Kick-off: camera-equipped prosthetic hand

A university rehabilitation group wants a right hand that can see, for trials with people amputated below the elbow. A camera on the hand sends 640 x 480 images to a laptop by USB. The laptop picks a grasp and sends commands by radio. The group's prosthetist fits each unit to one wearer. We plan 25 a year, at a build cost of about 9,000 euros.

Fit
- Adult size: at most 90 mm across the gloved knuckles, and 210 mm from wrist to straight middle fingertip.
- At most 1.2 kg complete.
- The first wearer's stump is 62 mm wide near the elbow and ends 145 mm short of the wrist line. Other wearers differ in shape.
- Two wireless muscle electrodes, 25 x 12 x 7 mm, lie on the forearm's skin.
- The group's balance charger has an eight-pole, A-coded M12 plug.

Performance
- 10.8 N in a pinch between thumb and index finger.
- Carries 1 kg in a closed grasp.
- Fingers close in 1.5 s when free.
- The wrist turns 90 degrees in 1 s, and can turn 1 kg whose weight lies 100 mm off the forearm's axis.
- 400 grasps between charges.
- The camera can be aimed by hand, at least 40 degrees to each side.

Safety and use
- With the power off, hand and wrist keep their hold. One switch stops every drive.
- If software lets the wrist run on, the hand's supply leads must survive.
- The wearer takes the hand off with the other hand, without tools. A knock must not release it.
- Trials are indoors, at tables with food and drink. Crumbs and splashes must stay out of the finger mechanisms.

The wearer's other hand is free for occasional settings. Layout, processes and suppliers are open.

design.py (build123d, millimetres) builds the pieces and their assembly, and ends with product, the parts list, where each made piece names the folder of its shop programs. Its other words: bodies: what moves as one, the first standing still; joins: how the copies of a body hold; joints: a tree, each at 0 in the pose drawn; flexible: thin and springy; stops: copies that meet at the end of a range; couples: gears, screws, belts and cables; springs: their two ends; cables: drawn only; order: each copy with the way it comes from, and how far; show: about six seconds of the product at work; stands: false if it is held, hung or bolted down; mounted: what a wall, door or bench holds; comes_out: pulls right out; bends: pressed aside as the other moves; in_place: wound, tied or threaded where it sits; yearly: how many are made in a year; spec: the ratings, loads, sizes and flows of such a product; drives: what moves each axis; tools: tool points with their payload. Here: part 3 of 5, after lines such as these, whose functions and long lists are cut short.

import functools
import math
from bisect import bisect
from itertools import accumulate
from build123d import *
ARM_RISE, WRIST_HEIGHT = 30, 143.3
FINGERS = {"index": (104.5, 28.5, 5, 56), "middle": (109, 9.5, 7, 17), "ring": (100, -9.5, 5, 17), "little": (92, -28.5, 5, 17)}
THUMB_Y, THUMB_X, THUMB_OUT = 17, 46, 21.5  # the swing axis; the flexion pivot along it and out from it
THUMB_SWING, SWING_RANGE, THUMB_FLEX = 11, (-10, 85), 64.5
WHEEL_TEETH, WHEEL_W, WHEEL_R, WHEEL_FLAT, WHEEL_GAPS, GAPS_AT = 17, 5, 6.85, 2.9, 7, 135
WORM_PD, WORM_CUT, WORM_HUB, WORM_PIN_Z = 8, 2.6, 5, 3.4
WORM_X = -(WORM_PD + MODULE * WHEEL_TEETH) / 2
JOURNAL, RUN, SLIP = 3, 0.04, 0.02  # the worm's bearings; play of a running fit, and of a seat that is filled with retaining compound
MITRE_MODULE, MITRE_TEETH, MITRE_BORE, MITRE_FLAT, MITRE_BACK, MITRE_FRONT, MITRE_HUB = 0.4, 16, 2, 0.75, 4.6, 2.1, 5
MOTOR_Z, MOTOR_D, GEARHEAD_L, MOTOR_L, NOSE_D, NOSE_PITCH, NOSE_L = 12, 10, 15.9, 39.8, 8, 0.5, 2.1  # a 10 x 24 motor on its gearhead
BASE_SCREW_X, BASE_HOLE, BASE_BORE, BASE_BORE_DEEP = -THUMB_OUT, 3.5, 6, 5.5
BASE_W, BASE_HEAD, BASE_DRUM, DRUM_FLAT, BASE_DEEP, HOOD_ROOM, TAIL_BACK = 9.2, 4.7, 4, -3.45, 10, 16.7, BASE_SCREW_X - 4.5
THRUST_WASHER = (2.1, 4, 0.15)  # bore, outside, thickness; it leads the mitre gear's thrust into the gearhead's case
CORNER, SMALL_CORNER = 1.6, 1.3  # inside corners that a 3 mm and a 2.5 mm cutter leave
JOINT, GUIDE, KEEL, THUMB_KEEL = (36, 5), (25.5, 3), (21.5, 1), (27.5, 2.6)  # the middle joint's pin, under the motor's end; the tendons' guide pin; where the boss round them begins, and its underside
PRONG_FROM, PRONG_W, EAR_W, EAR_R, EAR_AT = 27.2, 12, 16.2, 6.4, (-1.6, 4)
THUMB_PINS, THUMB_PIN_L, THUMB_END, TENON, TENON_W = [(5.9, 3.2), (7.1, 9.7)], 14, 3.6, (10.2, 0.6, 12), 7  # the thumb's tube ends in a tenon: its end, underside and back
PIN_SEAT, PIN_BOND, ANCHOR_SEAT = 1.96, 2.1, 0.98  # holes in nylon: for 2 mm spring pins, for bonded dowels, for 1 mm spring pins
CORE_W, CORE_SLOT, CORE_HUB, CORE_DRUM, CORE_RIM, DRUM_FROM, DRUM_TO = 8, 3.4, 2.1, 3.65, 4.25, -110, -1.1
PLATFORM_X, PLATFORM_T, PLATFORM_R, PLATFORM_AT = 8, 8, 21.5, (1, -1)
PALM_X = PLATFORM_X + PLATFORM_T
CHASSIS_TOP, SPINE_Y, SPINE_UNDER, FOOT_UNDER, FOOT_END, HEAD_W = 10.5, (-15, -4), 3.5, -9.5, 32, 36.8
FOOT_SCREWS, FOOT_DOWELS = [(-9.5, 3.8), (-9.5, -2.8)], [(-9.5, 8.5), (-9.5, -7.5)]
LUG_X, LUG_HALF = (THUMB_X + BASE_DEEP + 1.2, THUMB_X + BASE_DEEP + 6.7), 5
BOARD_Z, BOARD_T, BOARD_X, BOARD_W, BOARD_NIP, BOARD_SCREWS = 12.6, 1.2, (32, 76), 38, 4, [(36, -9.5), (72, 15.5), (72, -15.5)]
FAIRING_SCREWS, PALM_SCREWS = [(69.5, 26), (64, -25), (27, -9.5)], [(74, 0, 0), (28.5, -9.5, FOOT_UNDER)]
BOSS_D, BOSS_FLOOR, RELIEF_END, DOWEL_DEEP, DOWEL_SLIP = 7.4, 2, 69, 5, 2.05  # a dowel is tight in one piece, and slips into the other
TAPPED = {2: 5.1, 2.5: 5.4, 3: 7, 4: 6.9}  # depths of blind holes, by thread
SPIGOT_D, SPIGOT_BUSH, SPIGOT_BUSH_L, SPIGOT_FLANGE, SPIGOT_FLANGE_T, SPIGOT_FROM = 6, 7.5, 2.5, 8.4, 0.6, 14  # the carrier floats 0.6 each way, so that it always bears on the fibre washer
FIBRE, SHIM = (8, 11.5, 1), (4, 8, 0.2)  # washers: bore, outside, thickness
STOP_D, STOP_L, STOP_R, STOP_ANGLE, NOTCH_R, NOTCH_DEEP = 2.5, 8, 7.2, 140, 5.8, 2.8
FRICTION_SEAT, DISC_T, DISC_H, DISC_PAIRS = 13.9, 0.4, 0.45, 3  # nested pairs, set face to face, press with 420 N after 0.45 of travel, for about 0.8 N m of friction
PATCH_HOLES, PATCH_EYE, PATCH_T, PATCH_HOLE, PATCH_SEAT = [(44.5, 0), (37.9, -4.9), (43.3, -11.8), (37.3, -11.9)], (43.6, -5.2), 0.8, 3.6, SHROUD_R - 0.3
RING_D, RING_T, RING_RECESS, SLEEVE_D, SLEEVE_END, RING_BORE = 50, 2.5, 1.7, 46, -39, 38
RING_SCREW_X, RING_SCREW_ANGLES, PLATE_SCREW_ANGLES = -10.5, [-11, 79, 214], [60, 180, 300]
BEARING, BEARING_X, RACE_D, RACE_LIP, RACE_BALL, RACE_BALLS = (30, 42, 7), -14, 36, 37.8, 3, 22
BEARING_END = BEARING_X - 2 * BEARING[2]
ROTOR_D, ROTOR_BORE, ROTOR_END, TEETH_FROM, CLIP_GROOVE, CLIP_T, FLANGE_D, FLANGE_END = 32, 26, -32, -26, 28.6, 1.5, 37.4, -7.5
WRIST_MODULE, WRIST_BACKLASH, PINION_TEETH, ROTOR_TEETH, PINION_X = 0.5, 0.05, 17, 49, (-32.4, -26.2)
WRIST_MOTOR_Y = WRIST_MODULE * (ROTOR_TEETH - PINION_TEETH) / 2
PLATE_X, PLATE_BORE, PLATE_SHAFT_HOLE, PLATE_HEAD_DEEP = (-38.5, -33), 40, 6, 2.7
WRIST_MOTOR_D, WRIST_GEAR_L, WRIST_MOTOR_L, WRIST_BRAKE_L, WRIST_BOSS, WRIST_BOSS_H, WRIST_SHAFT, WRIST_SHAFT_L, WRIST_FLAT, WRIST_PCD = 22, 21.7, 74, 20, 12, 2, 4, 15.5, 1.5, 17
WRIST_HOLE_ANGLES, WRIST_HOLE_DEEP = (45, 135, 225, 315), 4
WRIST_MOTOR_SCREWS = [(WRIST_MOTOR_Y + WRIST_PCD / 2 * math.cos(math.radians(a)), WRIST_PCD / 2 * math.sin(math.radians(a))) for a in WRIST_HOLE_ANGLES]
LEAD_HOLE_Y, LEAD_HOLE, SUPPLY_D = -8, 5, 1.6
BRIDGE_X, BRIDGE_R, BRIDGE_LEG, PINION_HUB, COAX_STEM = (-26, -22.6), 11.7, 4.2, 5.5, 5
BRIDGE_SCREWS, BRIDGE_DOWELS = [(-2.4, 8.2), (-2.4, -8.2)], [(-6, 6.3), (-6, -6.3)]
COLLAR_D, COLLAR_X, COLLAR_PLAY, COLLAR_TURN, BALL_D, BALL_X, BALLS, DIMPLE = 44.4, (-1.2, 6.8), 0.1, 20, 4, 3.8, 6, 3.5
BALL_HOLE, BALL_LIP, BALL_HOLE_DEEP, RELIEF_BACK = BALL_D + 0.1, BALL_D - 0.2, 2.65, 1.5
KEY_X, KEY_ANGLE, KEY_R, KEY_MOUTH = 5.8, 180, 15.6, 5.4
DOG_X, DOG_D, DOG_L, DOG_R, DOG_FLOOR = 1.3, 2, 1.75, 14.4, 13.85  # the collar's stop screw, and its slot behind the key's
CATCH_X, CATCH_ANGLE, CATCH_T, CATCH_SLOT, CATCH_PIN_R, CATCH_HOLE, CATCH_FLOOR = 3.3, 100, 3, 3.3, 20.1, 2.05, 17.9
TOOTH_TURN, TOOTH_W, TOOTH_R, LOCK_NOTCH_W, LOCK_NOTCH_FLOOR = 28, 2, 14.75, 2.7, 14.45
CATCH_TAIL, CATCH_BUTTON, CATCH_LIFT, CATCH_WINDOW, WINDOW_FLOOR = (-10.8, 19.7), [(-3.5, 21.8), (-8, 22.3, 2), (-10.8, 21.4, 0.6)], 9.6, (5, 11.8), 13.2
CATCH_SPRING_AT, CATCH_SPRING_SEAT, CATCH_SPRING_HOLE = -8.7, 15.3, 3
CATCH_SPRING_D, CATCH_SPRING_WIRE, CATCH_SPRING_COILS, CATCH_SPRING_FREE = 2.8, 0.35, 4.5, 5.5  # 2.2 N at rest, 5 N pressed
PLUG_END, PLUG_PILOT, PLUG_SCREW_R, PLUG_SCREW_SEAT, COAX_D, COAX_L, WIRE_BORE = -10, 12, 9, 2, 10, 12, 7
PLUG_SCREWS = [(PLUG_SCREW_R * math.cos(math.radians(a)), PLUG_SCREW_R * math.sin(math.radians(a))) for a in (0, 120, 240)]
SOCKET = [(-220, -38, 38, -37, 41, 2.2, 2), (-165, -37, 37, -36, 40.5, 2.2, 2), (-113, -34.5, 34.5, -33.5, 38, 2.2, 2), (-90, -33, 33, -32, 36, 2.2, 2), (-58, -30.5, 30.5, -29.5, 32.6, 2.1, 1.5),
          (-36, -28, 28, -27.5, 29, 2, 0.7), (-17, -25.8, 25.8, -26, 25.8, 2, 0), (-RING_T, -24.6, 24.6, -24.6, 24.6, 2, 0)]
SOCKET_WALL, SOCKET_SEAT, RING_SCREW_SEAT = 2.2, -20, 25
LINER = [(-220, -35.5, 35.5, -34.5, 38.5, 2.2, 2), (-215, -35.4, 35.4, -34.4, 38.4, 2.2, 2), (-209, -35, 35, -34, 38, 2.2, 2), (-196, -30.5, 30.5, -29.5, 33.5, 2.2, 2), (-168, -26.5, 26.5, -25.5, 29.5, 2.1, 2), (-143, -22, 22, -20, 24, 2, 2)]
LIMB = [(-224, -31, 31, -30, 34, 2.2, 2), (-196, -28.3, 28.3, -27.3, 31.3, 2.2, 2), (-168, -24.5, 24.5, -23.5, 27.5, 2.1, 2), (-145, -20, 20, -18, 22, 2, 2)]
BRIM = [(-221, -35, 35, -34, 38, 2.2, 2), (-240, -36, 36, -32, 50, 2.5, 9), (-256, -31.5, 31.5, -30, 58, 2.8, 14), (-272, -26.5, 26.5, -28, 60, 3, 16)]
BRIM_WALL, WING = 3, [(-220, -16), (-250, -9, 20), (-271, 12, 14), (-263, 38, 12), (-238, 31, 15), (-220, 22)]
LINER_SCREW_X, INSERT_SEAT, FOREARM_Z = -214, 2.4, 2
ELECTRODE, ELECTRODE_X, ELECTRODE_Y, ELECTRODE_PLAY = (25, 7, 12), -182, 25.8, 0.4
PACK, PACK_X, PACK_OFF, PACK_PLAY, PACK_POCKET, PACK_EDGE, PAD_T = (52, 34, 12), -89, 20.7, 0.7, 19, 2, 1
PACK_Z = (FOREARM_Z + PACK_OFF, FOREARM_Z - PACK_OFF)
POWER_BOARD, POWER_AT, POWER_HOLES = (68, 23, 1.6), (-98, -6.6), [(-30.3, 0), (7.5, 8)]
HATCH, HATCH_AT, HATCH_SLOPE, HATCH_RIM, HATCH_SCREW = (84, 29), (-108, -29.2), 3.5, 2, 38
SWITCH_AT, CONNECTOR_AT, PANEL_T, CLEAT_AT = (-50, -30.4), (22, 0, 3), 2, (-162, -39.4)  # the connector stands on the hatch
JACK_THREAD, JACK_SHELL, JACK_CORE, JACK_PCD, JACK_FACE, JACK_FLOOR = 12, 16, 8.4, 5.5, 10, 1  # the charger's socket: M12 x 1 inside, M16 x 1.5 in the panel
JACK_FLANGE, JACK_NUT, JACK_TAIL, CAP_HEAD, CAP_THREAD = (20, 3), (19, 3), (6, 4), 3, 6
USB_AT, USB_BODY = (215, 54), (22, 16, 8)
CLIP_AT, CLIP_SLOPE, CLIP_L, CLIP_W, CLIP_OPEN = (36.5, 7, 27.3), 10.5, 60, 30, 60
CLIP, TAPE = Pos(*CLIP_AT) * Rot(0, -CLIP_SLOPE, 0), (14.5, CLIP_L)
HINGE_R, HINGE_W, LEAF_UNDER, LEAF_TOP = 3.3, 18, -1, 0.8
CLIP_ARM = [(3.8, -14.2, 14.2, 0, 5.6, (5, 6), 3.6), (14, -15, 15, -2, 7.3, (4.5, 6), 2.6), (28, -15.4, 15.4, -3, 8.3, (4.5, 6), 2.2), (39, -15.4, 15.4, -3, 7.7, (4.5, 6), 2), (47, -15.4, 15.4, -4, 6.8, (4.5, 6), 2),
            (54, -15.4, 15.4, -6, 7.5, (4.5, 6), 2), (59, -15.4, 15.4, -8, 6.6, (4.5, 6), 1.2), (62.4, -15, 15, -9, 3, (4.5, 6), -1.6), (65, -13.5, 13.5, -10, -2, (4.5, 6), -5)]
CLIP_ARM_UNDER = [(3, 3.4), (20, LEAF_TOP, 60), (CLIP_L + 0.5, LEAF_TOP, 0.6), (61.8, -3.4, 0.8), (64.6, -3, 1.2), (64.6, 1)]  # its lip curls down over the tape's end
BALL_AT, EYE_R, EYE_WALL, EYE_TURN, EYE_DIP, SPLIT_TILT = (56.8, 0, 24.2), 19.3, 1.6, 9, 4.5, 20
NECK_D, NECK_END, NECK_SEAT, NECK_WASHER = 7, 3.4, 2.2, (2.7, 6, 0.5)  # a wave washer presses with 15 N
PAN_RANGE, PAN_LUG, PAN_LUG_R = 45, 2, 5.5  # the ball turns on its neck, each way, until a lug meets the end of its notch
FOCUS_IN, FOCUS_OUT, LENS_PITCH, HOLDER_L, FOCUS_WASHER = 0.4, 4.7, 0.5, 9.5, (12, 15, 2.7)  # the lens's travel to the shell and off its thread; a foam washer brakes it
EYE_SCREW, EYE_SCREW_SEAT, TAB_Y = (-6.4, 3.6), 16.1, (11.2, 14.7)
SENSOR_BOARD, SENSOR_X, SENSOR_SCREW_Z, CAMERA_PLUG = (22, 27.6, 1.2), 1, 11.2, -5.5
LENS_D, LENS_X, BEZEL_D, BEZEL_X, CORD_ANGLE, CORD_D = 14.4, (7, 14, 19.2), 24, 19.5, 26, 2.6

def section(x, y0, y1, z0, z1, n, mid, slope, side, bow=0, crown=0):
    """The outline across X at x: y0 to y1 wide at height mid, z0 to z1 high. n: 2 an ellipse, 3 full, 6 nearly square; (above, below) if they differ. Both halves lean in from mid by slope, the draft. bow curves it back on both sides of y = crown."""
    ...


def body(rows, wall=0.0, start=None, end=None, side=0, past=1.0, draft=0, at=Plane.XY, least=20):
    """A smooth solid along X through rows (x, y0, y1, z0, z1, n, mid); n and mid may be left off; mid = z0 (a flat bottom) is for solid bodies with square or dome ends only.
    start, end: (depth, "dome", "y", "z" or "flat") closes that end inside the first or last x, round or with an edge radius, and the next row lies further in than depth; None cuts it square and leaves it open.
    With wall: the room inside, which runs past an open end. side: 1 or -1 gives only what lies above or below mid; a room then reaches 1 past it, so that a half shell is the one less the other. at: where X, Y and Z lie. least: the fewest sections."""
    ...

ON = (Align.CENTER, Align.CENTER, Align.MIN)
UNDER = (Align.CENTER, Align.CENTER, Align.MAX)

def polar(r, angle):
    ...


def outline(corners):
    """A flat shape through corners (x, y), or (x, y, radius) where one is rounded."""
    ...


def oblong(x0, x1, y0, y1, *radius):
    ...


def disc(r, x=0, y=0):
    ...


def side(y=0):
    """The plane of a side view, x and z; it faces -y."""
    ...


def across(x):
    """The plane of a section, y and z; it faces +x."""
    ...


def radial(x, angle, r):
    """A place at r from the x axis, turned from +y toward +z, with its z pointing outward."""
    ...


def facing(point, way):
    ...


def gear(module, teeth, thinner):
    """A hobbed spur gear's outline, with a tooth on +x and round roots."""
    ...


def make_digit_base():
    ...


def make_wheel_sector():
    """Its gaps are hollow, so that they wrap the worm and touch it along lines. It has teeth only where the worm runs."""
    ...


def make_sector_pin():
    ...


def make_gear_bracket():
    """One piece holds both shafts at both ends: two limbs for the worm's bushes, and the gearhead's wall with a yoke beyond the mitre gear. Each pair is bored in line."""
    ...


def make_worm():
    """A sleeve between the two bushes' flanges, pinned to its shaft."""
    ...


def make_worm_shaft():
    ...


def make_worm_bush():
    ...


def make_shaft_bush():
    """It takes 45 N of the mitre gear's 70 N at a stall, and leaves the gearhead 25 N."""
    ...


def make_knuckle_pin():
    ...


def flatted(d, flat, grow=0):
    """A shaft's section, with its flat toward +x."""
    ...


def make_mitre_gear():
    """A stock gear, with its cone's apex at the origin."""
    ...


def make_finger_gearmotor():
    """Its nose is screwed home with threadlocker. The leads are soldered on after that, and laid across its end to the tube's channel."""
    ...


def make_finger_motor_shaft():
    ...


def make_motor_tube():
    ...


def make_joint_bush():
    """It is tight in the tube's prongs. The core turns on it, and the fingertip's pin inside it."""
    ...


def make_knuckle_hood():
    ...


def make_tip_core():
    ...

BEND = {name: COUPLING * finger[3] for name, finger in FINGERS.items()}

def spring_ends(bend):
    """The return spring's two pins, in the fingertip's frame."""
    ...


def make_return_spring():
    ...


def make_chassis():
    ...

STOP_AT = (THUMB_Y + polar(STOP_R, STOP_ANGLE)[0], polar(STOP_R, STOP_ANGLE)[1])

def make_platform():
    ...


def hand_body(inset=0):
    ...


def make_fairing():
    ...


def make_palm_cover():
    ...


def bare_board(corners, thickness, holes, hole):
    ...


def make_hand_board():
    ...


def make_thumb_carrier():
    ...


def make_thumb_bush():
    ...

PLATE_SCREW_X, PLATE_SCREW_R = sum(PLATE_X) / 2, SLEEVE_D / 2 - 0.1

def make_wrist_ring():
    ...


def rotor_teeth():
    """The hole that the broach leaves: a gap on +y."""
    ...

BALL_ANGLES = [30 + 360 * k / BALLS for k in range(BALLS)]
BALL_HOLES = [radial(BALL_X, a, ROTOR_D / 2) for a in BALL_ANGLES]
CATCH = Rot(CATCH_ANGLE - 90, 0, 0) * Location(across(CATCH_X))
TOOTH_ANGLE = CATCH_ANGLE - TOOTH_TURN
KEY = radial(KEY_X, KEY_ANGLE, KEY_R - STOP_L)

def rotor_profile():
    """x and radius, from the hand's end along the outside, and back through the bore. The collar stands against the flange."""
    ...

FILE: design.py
def make_rotor():
    key, back, mouth = STOP_D / 2 + 0.03, KEY_X - STOP_D / 2 - 0.3, KEY_MOUTH / 2
    with BuildPart() as rotor:
        revolve(outline(rotor_profile()), Axis.X)
        extrude(across(ROTOR_END) * outline(rotor_teeth()), TEETH_FROM - ROTOR_END, mode=Mode.SUBTRACT)
        with Locations(*BALL_HOLES):
            CounterBoreHole(BALL_LIP / 2, BALL_HOLE / 2, BALL_HOLE_DEEP, 4.5)  # the lip keeps the ball when the hand is off
        with BuildSketch(radial(CATCH_X, TOOTH_ANGLE, LOCK_NOTCH_FLOOR)):  # the catch drops in here when the collar is locked
            SlotCenterToCenter(CATCH_SLOT, LOCK_NOTCH_W)
        extrude(amount=3, mode=Mode.SUBTRACT)
        flare = PLATFORM_X - mouth + key  # the key's slot, whose mouth leads it in
        extrude(radial(0, KEY_ANGLE, 10) * outline([(back, -key, 1.1), (flare, -key), (PLATFORM_X, -mouth), (PLATFORM_X, mouth), (flare, key), (back, key, 1.1)]), 8, mode=Mode.SUBTRACT)
        with BuildSketch(radial(DOG_X, KEY_ANGLE, DOG_FLOOR)):  # its ends stop the collar, and its sides keep it on
            SlotCenterToCenter(2 * polar(ROTOR_D / 2 - 0.5, COLLAR_TURN / 2)[1], DOG_D + 0.1, 90)
        extrude(amount=4, mode=Mode.SUBTRACT)
    return rotor.part


def collar_profile():
    (x0, x1), out, bore = COLLAR_X, COLLAR_D / 2, ROTOR_D / 2
    return [(x1, bore + 0.4), (x1, out - 0.4), (x1 - 0.4, out), (x0 + 0.4, out), (x0, out - 0.4), (x0, bore + 0.4), (x0 + 0.4, bore), (x1 - 0.4, bore)]


RELIEF_D, RELIEF_R, RELIEF_ANGLES = 5.2, ROTOR_D / 2 - 1.3, [a + COLLAR_TURN for a in BALL_ANGLES]
DOG_ANGLE = KEY_ANGLE + COLLAR_TURN / 2


def make_lock_collar():
    """It is finely knurled, and turns by hand between two stops, but only while the catch is pressed."""
    outward, half = CATCH * Rot(-90, 0, 0), CATCH_SLOT / 2
    with BuildPart() as collar:
        revolve(outline(collar_profile()), Axis.X)
        for a in RELIEF_ANGLES:  # turned to its other stop, the collar lets the balls out into these
            extrude(across(RELIEF_BACK) * disc(RELIEF_D / 2, *polar(RELIEF_R, a)), 10, mode=Mode.SUBTRACT)
        with Locations(radial(DOG_X, DOG_ANGLE, COLLAR_D / 2)):
            Hole(1.5, 8)  # M3
        for floor, room in ((CATCH_FLOOR, oblong(-20, 20, -half, half)), (WINDOW_FLOOR, oblong(*CATCH_WINDOW, -half, half, SMALL_CORNER)), (CATCH_SPRING_SEAT, disc(CATCH_SPRING_HOLE / 2, CATCH_SPRING_AT))):
            extrude(outward * Pos(0, 0, floor) * room, 10, mode=Mode.SUBTRACT)  # for the catch, its tooth and its spring
        extrude(CATCH * disc(1, 0, CATCH_PIN_R), 10, both=True, mode=Mode.SUBTRACT)
    return collar.part


def make_collar_catch():
    """Its square tooth stands in the rotor's notch, and a turn toward open draws it in. Pressing the tail lifts it."""
    tooth = lambda aside, r: tuple(Vector(aside, r).rotate(Axis.Z, -TOOTH_TURN))[:2]
    half, back, (cos, sin) = TOOTH_W / 2, COLLAR_D / 2, polar(1, TOOTH_TURN)
    with BuildPart() as catch:
        with BuildSketch():
            add(outline([CATCH_TAIL, (-3.5, CATCH_TAIL[1], CORNER), (-1.5, CATCH_FLOOR + 0.4, 1), (CATCH_WINDOW[0] - 1, CATCH_FLOOR), (*tooth(-half, (CATCH_FLOOR - half * sin) / cos), 1.1),
                         tooth(-half, TOOTH_R), tooth(half, TOOTH_R), (*tooth(half, back - 0.1), 0.8), (4.5, back, 15), *CATCH_BUTTON]))
        extrude(amount=CATCH_T / 2, both=True)
        with Locations((0, CATCH_PIN_R)):
            Hole(CATCH_HOLE / 2)
    return catch.part


CATCH_SPRING_L = CATCH_TAIL[1] - CATCH_SPRING_SEAT


def make_catch_spring():
    with BuildPart() as spring:
        Cylinder(CATCH_SPRING_D / 2, CATCH_SPRING_L, align=ON)
        Hole(CATCH_SPRING_D / 2 - CATCH_SPRING_WIRE)
    return spring.part


def make_collar_screw():
    """ISO 4028: its dog point runs in the rotor's slot."""
    with BuildPart() as dog:
        add(set_screw(3, 8 - DOG_L))
        with Locations((0, 0, -8)):
            Cylinder(DOG_D / 2, DOG_L, align=ON)
    return dog.part


def plug_profile():
    out, pilot = (ROTOR_BORE - RUN) / 2, (PLUG_PILOT - RUN) / 2
    return [(PLUG_END, out - 1), (PLUG_END + 1, out), (PLATFORM_X, out), (PLATFORM_X, pilot), (PLATFORM_X + 1.5, pilot), (PLATFORM_X + 1.8, pilot - 0.3)]


def make_wrist_plug():
    with BuildPart() as plug:
        revolve(outline([(PLUG_END, 0), *plug_profile(), (PLATFORM_X + 1.8, 0)]), Axis.X)
        with Locations(facing((PLUG_END, 0, 0), (-1, 0, 0))):
            CounterBoreHole(WIRE_BORE / 2, COAX_D / 2, COAX_L)
        with Locations(*[facing((PLUG_END, *at), (-1, 0, 0)) for at in PLUG_SCREWS]):
            CounterBoreHole(1.45, 2.5, PLUG_SCREW_SEAT - PLUG_END)
        with Locations(*[radial(BALL_X, a, ROTOR_BORE / 2) for a in BALL_ANGLES]):
            Hole(DIMPLE / 2, 1.3)  # the balls lock in these
        extrude(KEY * disc(STOP_D / 2), STOP_L, mode=Mode.SUBTRACT)  # the key lines them up, and carries the torque
    return plug.part

def make_motor_plate():
    (back, front), out = PLATE_X, (BEARING[1] - RUN) / 2
    with BuildPart() as plate:
        revolve(outline([(back, 0), (back, out), (BEARING_END - 0.3, out), (BEARING_END, out - 0.3), (BEARING_END, PLATE_BORE / 2), (front, PLATE_BORE / 2), (front, 0)]), Axis.X)
        for at, d in (((WRIST_MOTOR_Y, 0), PLATE_SHAFT_HOLE), ((LEAD_HOLE_Y, 0), LEAD_HOLE), *[(at, 2.5) for at in BRIDGE_SCREWS], *[(at, 2) for at in BRIDGE_DOWELS]):
            extrude(across(back) * disc(d / 2, *at), front - back, mode=Mode.SUBTRACT)
        extrude(across(back) * disc((WRIST_BOSS + RUN) / 2, WRIST_MOTOR_Y), WRIST_BOSS_H + 0.2, mode=Mode.SUBTRACT)  # centres the gearbox
        with Locations(*[facing((front, *at), (1, 0, 0)) for at in WRIST_MOTOR_SCREWS]):
            CounterBoreHole(1.35, 2.5, PLATE_HEAD_DEEP)
        with Locations(*[radial(PLATE_SCREW_X, a, out) for a in PLATE_SCREW_ANGLES]):
            Hole(1, TAPPED[2])
    return plate.part


def make_pinion_bridge():
    """The pinion's outer bearing, which takes 62 % of the tooth force off the gearbox; it also carries the coaxial plug."""
    foot, (under, top) = PLATE_X[1], BRIDGE_X
    with BuildPart() as bridge:
        with BuildSketch(across(foot)):
            add(outline([(13, -2.5), (13, 2.5), (0, 11.2), (-8.2, 11.2), (-8.2, -11.2), (0, -11.2)]))
            Circle(BRIDGE_R, mode=Mode.INTERSECT)  # it passes the rotor's teeth
        extrude(amount=top - foot)
        for room in (oblong(-15, 15, -BRIDGE_LEG, BRIDGE_LEG), oblong(0.5, 15, -15, 15)):
            extrude(across(foot) * room, under - foot, mode=Mode.SUBTRACT)
        with Locations(facing((top, WRIST_MOTOR_Y, 0), (1, 0, 0))):
            Hole(PINION_HUB / 2)
        with Locations(facing((top, 0, 0), (1, 0, 0))):
            Hole(COAX_STEM / 2)
        with Locations(*[facing((top, *at), (1, 0, 0)) for at in BRIDGE_SCREWS]):
            Hole(1.45)
        with Locations(*[facing((foot, *at), (-1, 0, 0)) for at in BRIDGE_DOWELS]):
            Hole(DOWEL_SLIP / 2, DOWEL_DEEP)
    return bridge.part


PINION_W, PINION_L = PINION_X[1] - PINION_X[0], BRIDGE_X[1] - 0.2 - PINION_X[0]


def make_wrist_pinion():
    with BuildPart() as pinion:
        extrude(gear(WRIST_MODULE, PINION_TEETH, WRIST_BACKLASH), PINION_W)
        Cylinder((PINION_HUB - RUN) / 2, PINION_L, align=ON)
        chamfer(pinion.faces().sort_by(Axis.Z)[-1].edges(), 0.3)
        extrude(flatted(WRIST_SHAFT, WRIST_FLAT), PINION_L, mode=Mode.SUBTRACT)
    return pinion.part


def make_wrist_gearmotor():
    """Gearbox, motor, and a cap with the brake and the encoder."""
    r, cap = WRIST_MOTOR_D / 2, WRIST_BRAKE_L - WRIST_MOTOR_L
    with BuildPart() as motor:
        revolve(Plane.XZ * outline([(2.05, WRIST_BOSS_H), (WRIST_BOSS / 2, WRIST_BOSS_H), (WRIST_BOSS / 2, 0), (r, 0), (r, -WRIST_GEAR_L), (r - 0.05, -WRIST_GEAR_L), (r - 0.05, cap), (r - 0.3, cap), (r - 0.3, -WRIST_MOTOR_L),
                                    (0, -WRIST_MOTOR_L), (0, -5), (2.05, -5)]), Axis.Z)
        with Locations(*[polar(WRIST_PCD / 2, a) for a in WRIST_HOLE_ANGLES]):
            Hole(1.25, WRIST_HOLE_DEEP)
        with Locations((-2, -4, -WRIST_MOTOR_L), (1, -4, -WRIST_MOTOR_L)):
            Box(1.5, 0.4, 2.5, align=UNDER)  # terminals
    return motor.part


def make_wrist_motor_shaft():
    with BuildPart() as shaft:
        extrude(Plane.XY.offset(-4.95) * disc((WRIST_SHAFT - SLIP) / 2), 4.95 + WRIST_BOSS_H + 2)
        extrude(Plane.XY.offset(WRIST_SHAFT_L) * flatted(WRIST_SHAFT, WRIST_FLAT, -SLIP), WRIST_BOSS_H + 2 - WRIST_SHAFT_L)
    return shaft.part


def make_coaxial_plug():
    """It is pushed into the bridge and wired before that goes on; the hand's bush turns about its pin."""
    (under, top), stem = BRIDGE_X, (COAX_STEM - RUN) / 2
    with BuildPart() as plug:
        revolve(outline([(under, 0), (under, stem), (top, stem), (top, 4), (PLUG_END - 0.5, 4), (PLUG_END - 0.5, 2.5), (PLUG_END + 8, 2.5), (PLUG_END + 9, 1.5), (PLUG_END + 9, 0)]), Axis.X)
        with Locations((under, 0, 0.9), (under, 0, -0.9)):
            Box(5, 1.5, 0.4)  # solder tags
    return plug.part


def make_coaxial_bush():
    """Its leads are drawn through the wrist plug and soldered on, and it is pushed home without turning."""
    end, r = PLUG_END + COAX_L, (COAX_D - RUN) / 2
    with BuildPart() as bush:
        revolve(outline([(PLUG_END, 2.53), (PLUG_END, r), (end - 0.5, r), (end, r - 0.5), (end, 0), (end - 2.5, 0), (end - 2.5, 2.53)]), Axis.X)
        with Locations((end, 1.2, 0), (end, -1.2, 0)):
            Box(3, 0.4, 1.5)  # solder tags
    return bush.part


def bearing_ring(bore, outside, lip):
    """A ring with the balls' groove; lip is the diameter next to the balls at the top."""
    width = BEARING[2]
    with BuildPart() as ring:
        with BuildSketch(Plane.XZ) as profile:
            with Locations(((bore + outside) / 4, width / 2)):
                Rectangle((outside - bore) / 2, width)
            chamfer(profile.vertices(), width * 0.04)
            with Locations((RACE_D / 2, width / 2)):
                Circle(RACE_BALL * 0.52, mode=Mode.SUBTRACT)
                Rectangle(lip - RACE_D, width / 2, align=(Align.CENTER, Align.MIN), mode=Mode.SUBTRACT)
        revolve(axis=Axis.Z)
    return ring.part


def make_bearing_outer_ring():
    return bearing_ring(RACE_LIP, BEARING[1], RACE_LIP)


def make_bearing_inner_ring():
    return bearing_ring(BEARING[0], 2 * RACE_D - RACE_LIP, RACE_LIP)


def make_bearing_balls():
    with BuildPart() as balls:
        with BuildSketch(Plane.XZ):  # the cage
            with Locations((RACE_D / 2, BEARING[2] / 2 + RACE_BALL * 0.2)):
                Rectangle(RACE_BALL * 0.35, RACE_BALL * 0.8)
        revolve(axis=Axis.Z)
        with Locations((0, 0, BEARING[2] / 2)):
            with PolarLocations(RACE_D / 2, RACE_BALLS):
                Sphere(RACE_BALL / 2)
    return balls.part


def make_circlip():
    inner, lug, wide = CLIP_GROOVE / 2, 5, 3.5
    with BuildPart() as ring:
        with BuildSketch():
            with Locations((0, 0.2 * wide)):
                Circle(inner + 0.8 * wide)
            add(oblong(-6.1, 6.1, -inner - lug, 0))
            Circle(inner + lug, mode=Mode.INTERSECT)
            Circle(inner, mode=Mode.SUBTRACT)
            add(oblong(-2.1, 2.1, -25, 0), mode=Mode.SUBTRACT)
            with Locations((-4.1, -16.8), (4.1, -16.8)):
                Circle(1, mode=Mode.SUBTRACT)
        extrude(amount=CLIP_T)
    return ring.part




def ulnar(x, y):
    return Location(Plane((x, y, FOREARM_Z), x_dir=(1, 0, 0), z_dir=(0, -1, 0)))


LINER_SCREWS = [facing((LINER_SCREW_X, 0, SOCKET[0][4] - 0.3), (0, 0, 1)), facing((LINER_SCREW_X, 0, SOCKET[0][3] + 0.3), (0, 0, -1))]


HATCH_SEAT = ulnar(*HATCH_AT) * Rot(0, HATCH_SLOPE, 0)
HATCH_SCREWS = [HATCH_SEAT * Pos(way * HATCH_SCREW, 0, INSERT_SEAT) for way in (1, -1)]


def hatch_outline(grow, ends=0):
    x, y = HATCH[0] / 2 + grow - ends, HATCH[1] / 2 + grow
    return oblong(-x, x, -y, y, 6 + grow)


def make_outer_socket():
    half, high, board = PACK[1] / 2 + PACK_PLAY, PACK[2] / 2 + PACK_PLAY, ulnar(*POWER_AT)
    switch, cleat, (rear, front), stop = ulnar(*SWITCH_AT), ulnar(*CLEAT_AT), POWER_HOLES, PACK_X + PACK_PLAY
    with BuildPart() as room:
        add(body(SOCKET, SOCKET_WALL))
        extrude(across(SOCKET_SEAT) * oblong(-50, 50, -50, 50), 30, mode=Mode.SUBTRACT)
        for z in PACK_Z:  # a pocket for each battery
            way = math.copysign(1, z)
            extrude(across(stop + 1.5) * oblong(-half - 1.5, half + 1.5, z - way * (high + 1.5), z + way * (high + 1.5)), -PACK_POCKET - 1.5, mode=Mode.SUBTRACT)
            for y in (-half, half + 1.5):
                extrude(across(stop + 1.5) * oblong(y - 1.5, y, z, z + way * 25), -PACK_POCKET - 1.5, mode=Mode.SUBTRACT)
        extrude(board * disc(3.4, *rear), -50, mode=Mode.SUBTRACT)  # a post and two ears for the power board
        for way, inner in ((1, front[1] - 3), (-1, -9.5)):
            extrude(board * oblong(front[0] - 3, front[0] + 3, inner, way * 14), -7.5, mode=Mode.SUBTRACT)
        extrude(HATCH_SEAT * Pos(0, 0, -HATCH_RIM) * hatch_outline(HATCH_RIM), 10, mode=Mode.SUBTRACT)  # the hatch's frame
        for at in HATCH_SCREWS:
            extrude(at * disc(4), -INSERT_SEAT - 5.5, mode=Mode.SUBTRACT)
    with BuildPart() as socket:
        add(body(SOCKET))
        extrude(switch * disc(14), -6)
        extrude(cleat * Pos(0, 0, 2.4) * oblong(-6, 6, -3.2, 3.2, 1.5), -6)  # grips the camera's lead, with a slack length before it
        add(room.part, mode=Mode.SUBTRACT)
        extrude(across(SOCKET_SEAT - 1) * disc(SLEEVE_D / 2 + 0.1), 25, mode=Mode.SUBTRACT)
        extrude(across(SLEEVE_END - 0.5) * disc(SLEEVE_D / 2 + 0.2), SOCKET_SEAT - 1 - SLEEVE_END, mode=Mode.SUBTRACT)
        extrude(switch * disc(10.1), -8, mode=Mode.SUBTRACT)
        extrude(switch * disc(12.5), 3, mode=Mode.SUBTRACT)
        extrude(switch * Pos(0, 0, -PANEL_T) * disc(11.5), -5, mode=Mode.SUBTRACT)
        extrude(cleat * Plane.YZ * disc(CORD_D / 2 - 0.1), 7, both=True, mode=Mode.SUBTRACT)
        extrude(cleat * oblong(-7, 7, -0.9, 0.9), 4, mode=Mode.SUBTRACT)
        extrude(HATCH_SEAT * hatch_outline(0.25), 10, mode=Mode.SUBTRACT)
        extrude(HATCH_SEAT * hatch_outline(-HATCH_RIM, 6), -HATCH_RIM - 1, mode=Mode.SUBTRACT)
        with Locations(*HATCH_SCREWS):
            Hole(2, INSERT_SEAT + 4.5)
        for z in PACK_Z:
            extrude(across(stop) * oblong(-half, half, z - high, z + high, PACK_EDGE + PACK_PLAY), -PACK[0] - PACK_PLAY, mode=Mode.SUBTRACT)
            extrude(across(stop) * oblong(-15, 15, z - 4, z + 4), 3, mode=Mode.SUBTRACT)  # lets the powder out
        extrude(across(PLATE_X[0]) * disc(WRIST_MOTOR_D / 2 + 0.6, WRIST_MOTOR_Y), -WRIST_MOTOR_L - 1, mode=Mode.SUBTRACT)  # clears the wrist motor
        extrude(across(stop + 3) * oblong(WRIST_MOTOR_Y - 5, WRIST_MOTOR_Y + 5, PACK_Z[1], 0), -PACK_POCKET - 4, mode=Mode.SUBTRACT)  # the lower pocket is open toward it
        with Locations(*[board * Pos(*at) for at in POWER_HOLES]):
            Hole(1.1, 6)
        with Locations(*[radial(RING_SCREW_X, a, RING_SCREW_SEAT + 2) for a in RING_SCREW_ANGLES]):
            CounterBoreHole(1.7, 3, 2, 6)
        with Locations(*[at * Pos(0, 0, 2) for at in LINER_SCREWS]):
            CounterBoreHole(1.7, 3, 2, 6)
    return socket.part


def make_hatch():
    """Every plug of the power board lies open behind it."""
    panel = HATCH_SEAT * Pos(*CONNECTOR_AT)
    with BuildPart() as hatch:
        add(body(SOCKET))
        extrude(HATCH_SEAT * hatch_outline(0), 10, mode=Mode.INTERSECT)
        extrude(panel * disc(JACK_NUT[0] / 2 + 2.5), 3, mode=Mode.SUBTRACT)
        with Locations(panel * Pos(0, 0, -CONNECTOR_AT[2]) * Rot(180, 0, 0)):
            CounterBoreHole(JACK_SHELL / 2 + 0.1, JACK_FLANGE[0] / 2 + 0.5, CONNECTOR_AT[2] - PANEL_T)
        with Locations(*[at * Pos(0, 0, 4) for at in HATCH_SCREWS]):
            CounterBoreHole(1.7, 3, 4, 8)
    return hatch.part


def electrode_place(way):
    return Pos(ELECTRODE_X, way * (ELECTRODE_Y + ELECTRODE[1] / 2), FOREARM_Z)


def make_inner_socket():
    x, *rim = SOCKET[0]
    with BuildPart() as liner:
        with BuildPart():  # the wings spring over the elbow's knobs, and the arm hangs on them
            add(body(BRIM[::-1]))
            add(body(BRIM[::-1], BRIM_WALL), mode=Mode.SUBTRACT)
            extrude(side() * outline(WING), 50, both=True, mode=Mode.INTERSECT)
        add(body(LINER, end=(20, "dome")))
        extrude(Face(section(x, *rim, 0, 0)), 2.5, dir=(-1, 0, 0))
        with Locations(*[electrode_place(way) * Pos(0, -way, 0) for way in (1, -1)]):
            Box(ELECTRODE[0] + 4, ELECTRODE[1] - 2, ELECTRODE[2] + 4)
        add(body(LIMB, end=(18, "dome")), mode=Mode.SUBTRACT)  # shaped to the wearer
        with Locations(*[electrode_place(way) * Pos(0, -2 * way, 0) for way in (1, -1)]):
            Box(ELECTRODE[0] + ELECTRODE_PLAY, ELECTRODE[1] + 4, ELECTRODE[2] + ELECTRODE_PLAY, mode=Mode.SUBTRACT)
        with Locations(*LINER_SCREWS):
            Hole(2, INSERT_SEAT + 4)
    return liner.part


def make_electrode():
    with BuildPart() as electrode:
        Box(*ELECTRODE)
        fillet(electrode.edges().filter_by(Axis.Y), 1.5)
    return electrode.part


def make_battery():
    with BuildPart() as pack:
        Box(*PACK, align=(Align.MAX, Align.CENTER, Align.CENTER))
        fillet(pack.edges().filter_by(Axis.X), PACK_EDGE)
    return pack.part


def make_battery_pad():
    """A strip that is stuck round the pack, and squeezed by 30 % in the pocket."""
    y, z = PACK[1] / 2, PACK[2] / 2
    with BuildPart() as pad:
        with BuildSketch(Plane.YZ):
            add(oblong(-y - PAD_T, y + PAD_T, -z - PAD_T, z + PAD_T, PACK_EDGE + PAD_T))
            add(oblong(-y, y, -z, z, PACK_EDGE), mode=Mode.SUBTRACT)
        extrude(amount=-15)
    return pad.part


def power_board_outline():
    x, y = POWER_BOARD[0] / 2, POWER_BOARD[1] / 2
    return [(-x, -y), (x, -y), (x, y), (-x, y)]


def make_power_board():
    return bare_board(power_board_outline(), POWER_BOARD[2], POWER_HOLES, 3.2)


def make_power_switch():
    with BuildPart() as switch:
        revolve(Plane.XZ * outline([(0, 3.6), (8.3, 2.8), (8.3, 2), (10.7, 2), (11.5, 1), (11.5, 0), (10, 0), (10, -PANEL_T), (10.6, -PANEL_T), (9.8, -7), (9.8, -14), (0, -14)]), Axis.Z)
        with Locations((0, 3.5, -14), (0, -3.5, -14)):
            Box(4.8, 0.8, 8, align=UNDER)
    return switch.part


def make_connector():
    """M12, A-coded, IEC 61076-2-101. Its contacts are sleeves, sunk in the insulator."""
    (flange, flange_t), (tail, tags), shell, mate, core = JACK_FLANGE, JACK_TAIL, JACK_SHELL / 2, JACK_THREAD / 2, JACK_CORE / 2
    contacts = [(0, 0), *(polar(JACK_PCD / 2, 360 * k / 7) for k in range(7))]
    with BuildPart() as connector:
        revolve(Plane.XZ * outline([(0, JACK_FACE - 0.5), (core, JACK_FACE - 0.5), (core, JACK_FLOOR), (mate, JACK_FLOOR), (mate, JACK_FACE), (shell - 0.4, JACK_FACE), (shell, JACK_FACE - 0.4), (shell, 0),
                                    (flange / 2, 0), (flange / 2, -flange_t), (shell, -flange_t), (shell, -tail), (0, -tail)]), Axis.Z)
        with Locations(*[(*at, JACK_FACE) for at in contacts]):
            Hole(0.45, JACK_FACE - JACK_FLOOR)
        with Locations(*[(*at, -tail) for at in contacts]):
            Cylinder(0.6, tags, align=UNDER)  # solder cups
    return connector.part


def make_connector_nut():
    with BuildPart() as nut:
        with BuildSketch(Plane.XY.offset(PANEL_T)):
            RegularPolygon(JACK_NUT[0] / 2, 6, major_radius=False)
            Circle(JACK_SHELL / 2, mode=Mode.SUBTRACT)
        extrude(amount=JACK_NUT[1])
    return nut.part


def make_connector_cap():
    with BuildPart() as cap:
        with Locations((0, 0, JACK_FACE)):
            Cylinder(JACK_SHELL / 2, CAP_HEAD, align=ON)
            Cylinder(JACK_THREAD / 2, CAP_THREAD, align=UNDER)
            Cylinder(JACK_CORE / 2 + 0.3, CAP_THREAD, align=UNDER, mode=Mode.SUBTRACT)
        fillet(cap.faces().sort_by(Axis.Z)[-1].edges(), 1)
    return cap.part


def make_usb_plug():
    length, wide, thick = USB_BODY
    with BuildPart() as plug:
        extrude(across(0) * oblong(-wide / 2, wide / 2, -thick / 2, thick / 2, 2), length)
        extrude(across(length) * oblong(-6, 6, -2.25, 2.25), 12)  # USB type A
        extrude(across(0) * disc(2.5), -6)
    return plug.part


# Camera

SPLIT = Plane((0, 0, 0), x_dir=(0, 1, 0), z_dir=(polar(1, SPLIT_TILT)[0], 0, polar(1, SPLIT_TILT)[1]))
NECK = Rot(0, -EYE_DIP, 0) * Pos(0, 0, -BALL_AT[2])  # the clip's frame under the ball
CORD = facing((-polar(EYE_R, CORD_ANGLE)[0], 0, -polar(EYE_R, CORD_ANGLE)[1]), (-polar(1, CORD_ANGLE)[0], 0, -polar(1, CORD_ANGLE)[1]))
EYE_SCREWS = [facing((EYE_SCREW[0], way * EYE_SCREW_SEAT, EYE_SCREW[1]), (0, way, 0)) for way in (1, -1)]
BEZEL_SEAT = math.sqrt(EYE_R**2 - (BEZEL_D / 2) ** 2)


def dome(r, way):
    """The half of a ball that lies before (1) or behind (-1) the shells' seam."""
    return Solid.make_sphere(r, Plane(SPLIT.origin, SPLIT.x_dir, SPLIT.z_dir * way), 0, 90)


def make_camera_front():
    with BuildPart() as front:
        add(dome(EYE_R, 1))
        add(dome(EYE_R - EYE_WALL, 1), mode=Mode.SUBTRACT)
        with BuildPart(mode=Mode.PRIVATE) as fittings:  # posts for the board, and tabs for the rear shell's screws
            for way in (1, -1):
                extrude(across(SENSOR_X + SENSOR_BOARD[2]) * disc(2, 0, way * SENSOR_SCREW_Z), 15)
                extrude(side(way * sum(TAB_Y) / 2) * oblong(EYE_SCREW[0] - 2.4, 16, EYE_SCREW[1] - 2.4, EYE_SCREW[1] + 2.4, 2.3), (TAB_Y[1] - TAB_Y[0]) / 2, both=True)
            add(Solid.make_sphere(EYE_R - EYE_WALL / 2, SPLIT), mode=Mode.INTERSECT)
        add(fittings.part)
        extrude(across(BEZEL_SEAT) * disc(EYE_R), 10, mode=Mode.SUBTRACT)
        extrude(across(10) * disc(LENS_D / 2 + 1.5), 10, mode=Mode.SUBTRACT)
        with Locations(*[facing((SENSOR_X + SENSOR_BOARD[2], 0, way * SENSOR_SCREW_Z), (-1, 0, 0)) for way in (1, -1)]):
            Hole(0.65, 5)
        with Locations(*EYE_SCREWS):
            Hole(0.65, 6)
    return front.part


def make_camera_rear():
    with BuildPart() as room:
        add(dome(EYE_R - EYE_WALL, -1))
        for at in EYE_SCREWS:
            extrude(at * Pos(0, 0, TAB_Y[1] - EYE_SCREW_SEAT) * disc(2.9), 6, mode=Mode.SUBTRACT)
        extrude(NECK * disc(NECK_D / 2 - 1), 10, mode=Mode.SUBTRACT)
    with BuildPart() as rear:
        add(dome(EYE_R, -1))
        extrude(NECK * Pos(0, 0, NECK_END) * disc(NECK_D / 2), 3)
        extrude(NECK * Pos(0, 0, NECK_END) * oblong(-PAN_LUG_R, 0, -PAN_LUG / 2, PAN_LUG / 2), 3)
        add(room.part, mode=Mode.SUBTRACT)
        with Locations(*[at * Pos(0, 0, 5) for at in EYE_SCREWS]):
            CounterBoreHole(0.95, 1.8, 5, 7)
        extrude(NECK * disc(0.85), 9.5, mode=Mode.SUBTRACT)
        with Locations(CORD):
            Hole(2.1, 3)
    return rear.part


def make_lens_ring():
    bore, out = LENS_D / 2 + 0.1, BEZEL_D / 2
    with BuildPart() as ring:
        revolve(outline([(LENS_X[1], bore), (LENS_X[1], bore + 1.1), (BEZEL_SEAT + FOCUS_IN, bore + 1.1), (BEZEL_SEAT + FOCUS_IN, out), (BEZEL_SEAT + 1.6, out, 1), (BEZEL_X, out - 2, 1.5), (BEZEL_X, bore)]), Axis.X)
    return ring.part


def make_lens():
    back, neck, front = LENS_X
    with BuildPart() as lens:
        revolve(outline([(back, 0), (back, 6), (neck, 6), (neck, LENS_D / 2), (front, LENS_D / 2), (front, LENS_D / 2 - 1), (front - 1.5, 2.5), (front - 1, 0)]), Axis.X)
    return lens.part


def make_lens_holder():
    foot = SENSOR_X + SENSOR_BOARD[2]
    with BuildPart() as holder:
        extrude(across(foot) * oblong(-7, 7, -7, 7, 1), 4)
        extrude(across(foot) * disc(6.95), HOLDER_L)
        extrude(across(foot) * oblong(-6, 6, -6, 6), 3, mode=Mode.SUBTRACT)
        extrude(across(foot + 3) * disc(6), 7, mode=Mode.SUBTRACT)  # M12 x 0.5 lens mount
    return holder.part


def camera_board_outline():
    x, y = SENSOR_BOARD[0] / 2, SENSOR_BOARD[1] / 2
    return [(-x + 4, -y), (x - 4, -y), (x, -y + 4), (x, y - 4), (x - 4, y), (-x + 4, y), (-x, y - 4), (-x, -y + 4)]


CAMERA_HOLES = [(0, way * SENSOR_SCREW_Z) for way in (1, -1)]


def make_camera_board():
    """A bought module, with its bridge chip and the lead's socket on the back."""
    with BuildPart() as module:
        add(bare_board(camera_board_outline(), SENSOR_BOARD[2], CAMERA_HOLES, 2))
        with Locations((0, 4, 0)):
            Box(5, 5, 0.9, align=UNDER)
        with Locations((0, CAMERA_PLUG, 0)):
            Box(6, 2.9, 3, align=UNDER)
    return module.part


def make_cord_bush():
    with BuildPart() as bush:
        revolve(Plane.XZ * outline([(CORD_D / 2 - 0.1, -3), (2, -3), (2.6, -EYE_WALL - 0.2), (2.1, -EYE_WALL - 0.2), (2.1, 0), (2.9, 0), (2.6, 2.5), (CORD_D / 2 - 0.1, 2.5)]), Axis.Z)  # it is tight on the lead, which is knotted behind it
    return bush.part


def clip_plan(start, end):
    half = CLIP_W / 2
    return outline([(start, -half), (end, -half, 2), (end, half, 2), (start, half)])


HEEL = (HINGE_R + 0.25, LEAF_UNDER)  # the foot's edge, which stops the open clip


def make_clip_foot():
    with BuildPart() as foot:
        extrude(Plane.XY.offset(LEAF_UNDER) * clip_plan(0, CLIP_L - 1), LEAF_TOP - LEAF_UNDER)
        with BuildPart() as barrel:
            extrude(side() * disc(HINGE_R), CLIP_W / 2 + 0.5, both=True)
            fillet(barrel.edges().filter_by(GeomType.CIRCLE), 1)
        extrude(oblong(-5, HEEL[0], -HINGE_W / 2 - 0.2, HINGE_W / 2 + 0.2), 5, both=True, mode=Mode.SUBTRACT)
        extrude(side() * outline([(HINGE_R + 1.5, LEAF_UNDER), (HINGE_R + 1.5, -HINGE_R, 0.8), (TAPE[0] - 0.3, LEAF_UNDER)]), CLIP_W / 2 - 1, both=True)  # a wedge between hinge and tape
        extrude(side(CLIP_W / 2 - 1.5) * disc(PIN_SEAT / 2), CLIP_W, mode=Mode.SUBTRACT)
        extrude(oblong(BALL_AT[0] - 2.6, CLIP_L + 3, -2.6, 2.6, 2.5), 2, both=True, mode=Mode.SUBTRACT)  # clears the neck's screw
    return foot.part


def make_clip_arm():
    stop = math.degrees(math.atan2(HEEL[1], HEEL[0])) - CLIP_OPEN
    at = lambda way, out: tuple(Vector(-out, -way * PAN_LUG / 2).rotate(Axis.Z, way * PAN_RANGE))[:2]
    with BuildPart() as arm:
        add(body(CLIP_ARM))
        extrude(side() * outline([*CLIP_ARM_UNDER, (70, 1), (70, -12), (3, -12)]), CLIP_W, both=True, mode=Mode.SUBTRACT)
        with BuildSketch(Plane.XZ):
            Circle(HINGE_R)
            add(outline([(0, LEAF_TOP), (9, LEAF_TOP), (12, 5), (4, 5), (-0.8, HINGE_R - 0.2)]))
            add(outline([(0, 0), polar(HINGE_R - 0.1, stop - 40), polar(HINGE_R + 0.8, stop - 12), polar(HINGE_R + 0.8, stop)]))  # meets the foot's edge
        extrude(amount=HINGE_W / 2, both=True)
        extrude(side() * disc(PIN_SEAT / 2), CLIP_W, both=True, mode=Mode.SUBTRACT)  # tight on the pin
        with Locations(BALL_AT):
            Sphere(EYE_R + 0.2, rotation=(0, 90, 0), mode=Mode.SUBTRACT)
        with BuildSketch(Plane((BALL_AT[0], 0, NECK_END))):  # the neck's bearing, and the notch for its lug
            add(outline([at(1, 2), at(1, 12), at(-1, 12), at(-1, 2)]))
            Circle(PAN_LUG_R + 0.4, mode=Mode.INTERSECT)
            Circle(NECK_D / 2 + 0.15)
        extrude(amount=5, mode=Mode.SUBTRACT)
        with Locations(facing((BALL_AT[0], 0, LEAF_TOP), (0, 0, -1))):
            CounterBoreHole(1.2, NECK_WASHER[1] / 2 + 0.2, NECK_SEAT - LEAF_TOP)
    return arm.part


def make_tape():
    with BuildPart() as tape:
        extrude(CLIP * Pos(0, 0, LEAF_UNDER) * clip_plan(*TAPE), -8)
        add(hand_body(), mode=Mode.SUBTRACT)
    return tape.part


# Standard parts


def screw(d, length, head, socket, deep, cross=False, point=False):
    """head: its section above the shank, from the axis out; socket: the size of its recess."""
    top, tip = head[0][1], (0.1 * d, 0.8 * d) if point else (0.39 * d, 0.11 * d)
    with BuildPart() as bolt:
        revolve(Plane.XZ * outline([*head, (d / 2, tip[1] - length), (tip[0], -length), (0, -length)]), Axis.Z)
        with BuildSketch(Plane.XY.offset(top)):
            if cross:
                Rectangle(socket, socket / 4)
                Rectangle(socket / 4, socket)
            else:
                RegularPolygon(socket / 2, 6, major_radius=False)
        extrude(amount=-deep, mode=Mode.SUBTRACT)
    return bolt.part


def cap_screw(d, length):
    r, key = {2.5: (2.25, 2), 3: (2.75, 2.5)}[d]
    return screw(d, length, [(0, d), (r - 0.1 * d, d), (r, 0.9 * d), (r, 0), (d / 2, 0)], key, 0.55 * d)


def sunk_screw(d, length):
    return screw(d, length, [(0, 0), (1.12 * d, 0), (d / 2, -0.62 * d)], 0.65 * d, 0.44 * d)


def button_screw(d, length):
    return screw(d, length, [(0, 0.55 * d), (0.4 * d, 0.55 * d), (0.95 * d, 0.25 * d, 0.25 * d), (0.95 * d, 0), (d / 2, 0)], 0.64 * d, 0.33 * d)


def pan_screw(d, length, tapping=False):
    r, high = 0.95 * d if tapping else {2: 2, 3: 2.8}[d], 0.81 * d
    return screw(d, length, [(0, high), (0.6 * r, high), (r, 0.5 * high, 0.3 * d), (r, 0), (d / 2, 0)], d, 0.45 * d, cross=True, point=tapping)


def set_screw(d, length):
    return screw(d, length, [(0, 0), (d / 2, 0)], d / 2, 0.7 * d)


def spring_pin(d, length):
    """ISO 8752, as it sits in its hole."""
    with BuildPart() as pin:
        Cylinder(d / 2, length, align=ON)
        chamfer(pin.edges().filter_by(GeomType.CIRCLE), 0.1 * d)
        Cylinder(0.3 * d, length, align=ON, mode=Mode.SUBTRACT)
        with Locations((0, -d / 2, 0)):
            Box(0.12 * d, d, length, align=ON, mode=Mode.SUBTRACT)
    return pin.part


def dowel(d, length):
    with BuildPart() as pin:
        Cylinder(d / 2, length, align=ON)
        chamfer(pin.edges().filter_by(GeomType.CIRCLE), 0.1 * d)
    return pin.part


def grommet(hole, length):
    """A length of silicone sleeving, squeezed into a hole."""
    with BuildPart() as sleeve:
        Cylinder(hole / 2 + 0.15, length, align=ON)
        Hole(hole / 2 - 0.75)
    return sleeve.part


def make_ball():
    with BuildPart() as ball:
        Sphere(BALL_D / 2)
    return ball.part


def make_insert():
    with BuildPart() as insert:
        Cylinder(2, 4, align=UNDER)
        Hole(1.5)
    return insert.part


def washer(bore, outside, thickness):
    with BuildPart() as ring:
        Cylinder(outside / 2, thickness, align=ON)
        Hole(bore / 2)
    return ring.part


def make_disc_spring():
    """Pressed three quarters flat."""
    with BuildPart() as spring:
        revolve(Plane.XZ * outline([(4, 0), (4, DISC_T), (2.1, DISC_H), (2.1, DISC_H - DISC_T)]), Axis.Z)
    return spring.part


# Where the links stand

ARM = Pos(0, 0, WRIST_HEIGHT) * Rot(0, ARM_RISE, 0) * Rot(0, 0, 180)
CARRIER = ARM * Pos(0, THUMB_Y, 0) * Rot(THUMB_SWING, 0, 0)
DIGITS = [*FINGERS, "thumb"]
FLEX = {**{name: f[3] for name, f in FINGERS.items()}, "thumb": THUMB_FLEX}
BASE = {**{name: ARM * Pos(*f[:3]) for name, f in FINGERS.items()}, "thumb": CARRIER * Location(Plane((THUMB_X, 0, -THUMB_OUT), x_dir=(0, 0, -1), z_dir=(-1, 0, 0)))}
SEGMENT = {name: BASE[name] * Rot(0, FLEX[name], 0) for name in DIGITS}
KNEE = {name: SEGMENT[name] * Pos(JOINT[0], 0, JOINT[1]) for name in DIGITS}
TIP = {name: KNEE[name] * Rot(0, BEND[name], 0) for name in FINGERS}
WORM_TURN = {name: WHEEL_TEETH * (FLEX[name] + GAPS_AT - 180) + 180 for name in DIGITS}
WORM = {name: SEGMENT[name] * Pos(WORM_X, 0, 0) * Rot(0, 0, WORM_TURN[name]) for name in DIGITS}
SHAFT = {name: SEGMENT[name] * Pos(0, 0, MOTOR_Z) * Rot(WORM_TURN[name] + 180 / MITRE_TEETH, 0, 0) for name in DIGITS}
LEAF = ARM * CLIP
EYE = LEAF * Pos(*BALL_AT) * Rot(0, 0, EYE_TURN) * Rot(0, EYE_DIP, 0)
POWER = ARM * ulnar(*POWER_AT)
USB = Pos(*USB_AT, USB_BODY[2] / 2)
PANEL = ARM * HATCH_SEAT * Pos(*CONNECTOR_AT) * Pos(0, 0, -PANEL_T)
SENSOR = EYE * Location(across(SENSOR_X))
WRIST_MOTOR = ARM * Location(Plane((PLATE_X[0], WRIST_MOTOR_Y, 0), x_dir=(0, 1, 0), z_dir=(1, 0, 0)))
PLATE_FACE = CARRIER * Location(side(PATCH_SEAT + PATCH_T))
SHIM_X, PAIR_H = FRICTION_SEAT - SPIGOT_FLANGE_T - SHIM[2], DISC_T + DISC_H
ROCKER = ARM * CATCH
X, Y, Z, BACK, FAR, DOWN = (1, 0, 0), (0, 1, 0), (0, 0, 1), (-1, 0, 0), (0, -1, 0), (0, 0, -1)


def spring_place(finger):
    a, b = spring_ends(BEND[finger])
    return TIP[finger] * facing(a, b - a)


def disc_places():
    """Nested pairs, set face to face from the shim to the screw's head."""
    return [facing((seat - k * DISC_T, 0, 0), BACK) if pair % 2 == 0 else facing((seat - PAIR_H + k * DISC_T, 0, 0), X) for pair in range(DISC_PAIRS) for seat in [SHIM_X - pair * PAIR_H] for k in ((0, 1) if pair % 2 == 0 else (1, 0))]


def cross_pin(x, z, length):
    return facing((x, -length / 2, z), Y)


def point(frame, at=(0, 0, 0)):
    return [round(v, 4) for v in (frame * Pos(*at)).position]


def way(frame, along):
    return [round(v, 6) for v in ((frame * Pos(*along)).position - frame.position).normalized()]

if __name__ == "__main__":
    base, sector, sector_pin, bracket, worm, worm_shaft, bush = make_digit_base(), make_wheel_sector(), make_sector_pin(), make_gear_bracket(), make_worm(), make_worm_shaft(), make_worm_bush()
    pin, mitre, motor, shaft, tube, hood, core = make_knuckle_pin(), make_mitre_gear(), make_finger_gearmotor(), make_finger_motor_shaft(), make_motor_tube(), make_knuckle_hood(), make_tip_core()
    axle, spring, ball, battery, electrode = make_joint_bush(), make_return_spring(), make_ball(), make_battery(), make_electrode()
    disc_spring, insert, pad, outer_ring, inner_ring, cage = make_disc_spring(), make_insert(), make_battery_pad(), make_bearing_outer_ring(), make_bearing_inner_ring(), make_bearing_balls()
    thumb_bush, shaft_bush, thrust_washer = make_thumb_bush(), make_shaft_bush(), washer(*THRUST_WASHER)
    sunk_m2, cap_m3, cap_m25, long_m25, pan_m2, pan_m3 = sunk_screw(2, 5), cap_screw(3, 10), cap_screw(2.5, 6), cap_screw(2.5, 12), pan_screw(2, 5), pan_screw(3, 6)
    tapping_17, tapping_29, bridge_screw, thumb_pin = pan_screw(1.7, 5, True), pan_screw(2.9, 6.5, True), cap_screw(2.5, 16), dowel(2, THUMB_PIN_L)
    joint_pin, guide_pin, short_dowel, stop_pin, anchor_pin, core_pin, worm_pin = dowel(2, 16), dowel(2, PRONG_W), dowel(2, 8), dowel(STOP_D, STOP_L), spring_pin(1, 10), spring_pin(1, CORE_W), spring_pin(1, WORM_HUB)
    assembly = Compound(children=[
        ARM * make_outer_socket(),  # Outer socket-1
        ARM * make_inner_socket(),  # Inner socket-1
        ARM * make_hatch(),  # Hatch-1
        *[ARM * at * Pos(0, 0, -INSERT_SEAT) * insert for at in LINER_SCREWS + HATCH_SCREWS],  # Insert
        *[POWER * Pos(*at, POWER_BOARD[2]) * tapping_29 for at in POWER_HOLES],  # Socket screw
        *[ARM * electrode_place(k) * electrode for k in (1, -1)],  # Electrode
        *[ARM * Pos(PACK_X, 0, z) * battery for z in PACK_Z],  # Battery
        *[ARM * Pos(PACK_X - 2, 0, z) * pad for z in PACK_Z],  # Battery pad
        POWER * make_power_board(),  # Power board-1
        ARM * ulnar(*SWITCH_AT) * make_power_switch(),  # Power switch-1
        PANEL * make_connector(),  # Connector-1
        PANEL * make_connector_nut(),  # Connector nut-1
        PANEL * make_connector_cap(),  # Connector cap-1
        USB * make_usb_plug(),  # USB plug-1
        ARM * make_wrist_ring(),  # Wrist ring-1
        *[ARM * radial(RING_SCREW_X, a, RING_SCREW_SEAT) * pan_m3 for a in RING_SCREW_ANGLES],  # Ring screw
        *[ARM * at * pan_m3 for at in LINER_SCREWS + HATCH_SCREWS],  # Ring screw
        *[ARM * facing((BEARING_X - k * BEARING[2], 0, 0), BACK) * outer_ring for k in (0, 1)],  # Bearing outer ring
        *[ARM * facing((BEARING_X - k * BEARING[2], 0, 0), BACK) * inner_ring for k in (0, 1)],  # Bearing inner ring
        *[ARM * facing((BEARING_X - k * BEARING[2], 0, 0), BACK) * cage for k in (0, 1)],  # Bearing balls
        ARM * facing((BEARING_END, 0, 0), BACK) * make_circlip(),  # Circlip-1
        ARM * make_motor_plate(),  # Motor plate-1
        WRIST_MOTOR * make_wrist_gearmotor(),  # Wrist gearmotor-1
        WRIST_MOTOR * make_wrist_motor_shaft(),  # Wrist motor shaft-1
        WRIST_MOTOR * Pos(0, 0, PINION_X[0] - PLATE_X[0]) * make_wrist_pinion(),  # Wrist pinion-1
        *[ARM * facing((PLATE_X[1] - PLATE_HEAD_DEEP, *at), X) * cap_m25 for at in WRIST_MOTOR_SCREWS],  # Motor screw
        ARM * facing((PLATE_X[0] - 1, LEAD_HOLE_Y, 0), X) * grommet(LEAD_HOLE, 7),  # Wrist grommet-1
        ARM * make_pinion_bridge(),  # Pinion bridge-1
        *[ARM * facing((BRIDGE_X[1], *at), X) * bridge_screw for at in BRIDGE_SCREWS],  # Bridge screw
        ARM * make_coaxial_plug(),  # Coaxial plug-1
        ARM * make_rotor(),  # Rotor-1
        *[ARM * radial(BALL_X, a, (ROTOR_D - BALL_D) / 2) * ball for a in BALL_ANGLES],  # Ball
        ARM * make_lock_collar(),  # Lock collar-1
        ARM * radial(DOG_X, DOG_ANGLE, DOG_R + 8) * make_collar_screw(),  # Collar screw-1
        ROCKER * make_collar_catch(),  # Collar catch-1
        ROCKER * facing((CATCH_SPRING_AT, CATCH_SPRING_SEAT, 0), Y) * make_catch_spring(),  # Catch spring-1
        ROCKER * Pos(0, CATCH_PIN_R, COLLAR_X[0] - CATCH_X) * short_dowel,  # Catch pin-1
        ARM * KEY * stop_pin,  # Key pin-1
        ARM * make_wrist_plug(),  # Wrist plug-1
        ARM * make_coaxial_bush(),  # Coaxial bush-1
        *[ARM * facing((PLUG_SCREW_SEAT, *at), BACK) * long_m25 for at in PLUG_SCREWS],  # Plug screw
        ARM * make_platform(),  # Platform-1
        *[ARM * facing((PALM_X - 4, *at), X) * short_dowel for at in FOOT_DOWELS],  # Dowel
        *[ARM * facing((PLATE_X[1] - 4, *at), X) * short_dowel for at in BRIDGE_DOWELS],  # Dowel
        ARM * facing((PALM_X - 5.2, *STOP_AT), X) * stop_pin,  # Stop pin-1
        ARM * facing((PLATFORM_X + 2, 0, 0), X) * grommet(WIRE_BORE, 7),  # Palm grommet-1
        ARM * make_chassis(),  # Chassis-1
        *[BASE[d] * facing((BASE_SCREW_X, 0, BASE_BORE_DEEP - BASE_DEEP), DOWN) * cap_m3 for d in FINGERS],  # Base screw
        *[ARM * facing((PLATFORM_X + 3.4, *at), BACK) * cap_m3 for at in FOOT_SCREWS],  # Base screw
        ARM * Pos(0, 0, BOARD_Z) * make_hand_board(),  # Hand board-1
        *[ARM * Pos(*at, BOARD_Z + BOARD_T) * pan_m2 for at in BOARD_SCREWS],  # Board screw
        ARM * make_fairing(),  # Fairing-1
        ARM * make_palm_cover(),  # Palm cover-1
        *[ARM * Pos(*at, CHASSIS_TOP + BOSS_FLOOR) * cap_m25 for at in FAIRING_SCREWS],  # Cover screw
        *[ARM * facing((x, y, z - BOSS_FLOOR), DOWN) * cap_m25 for x, y, z in PALM_SCREWS],  # Cover screw
        CARRIER * make_thumb_carrier(),  # Thumb carrier-1
        *[CARRIER * facing((x, 0, 0), X) * thumb_bush for x in (FRICTION_SEAT, LUG_X[0])],  # Thumb bush
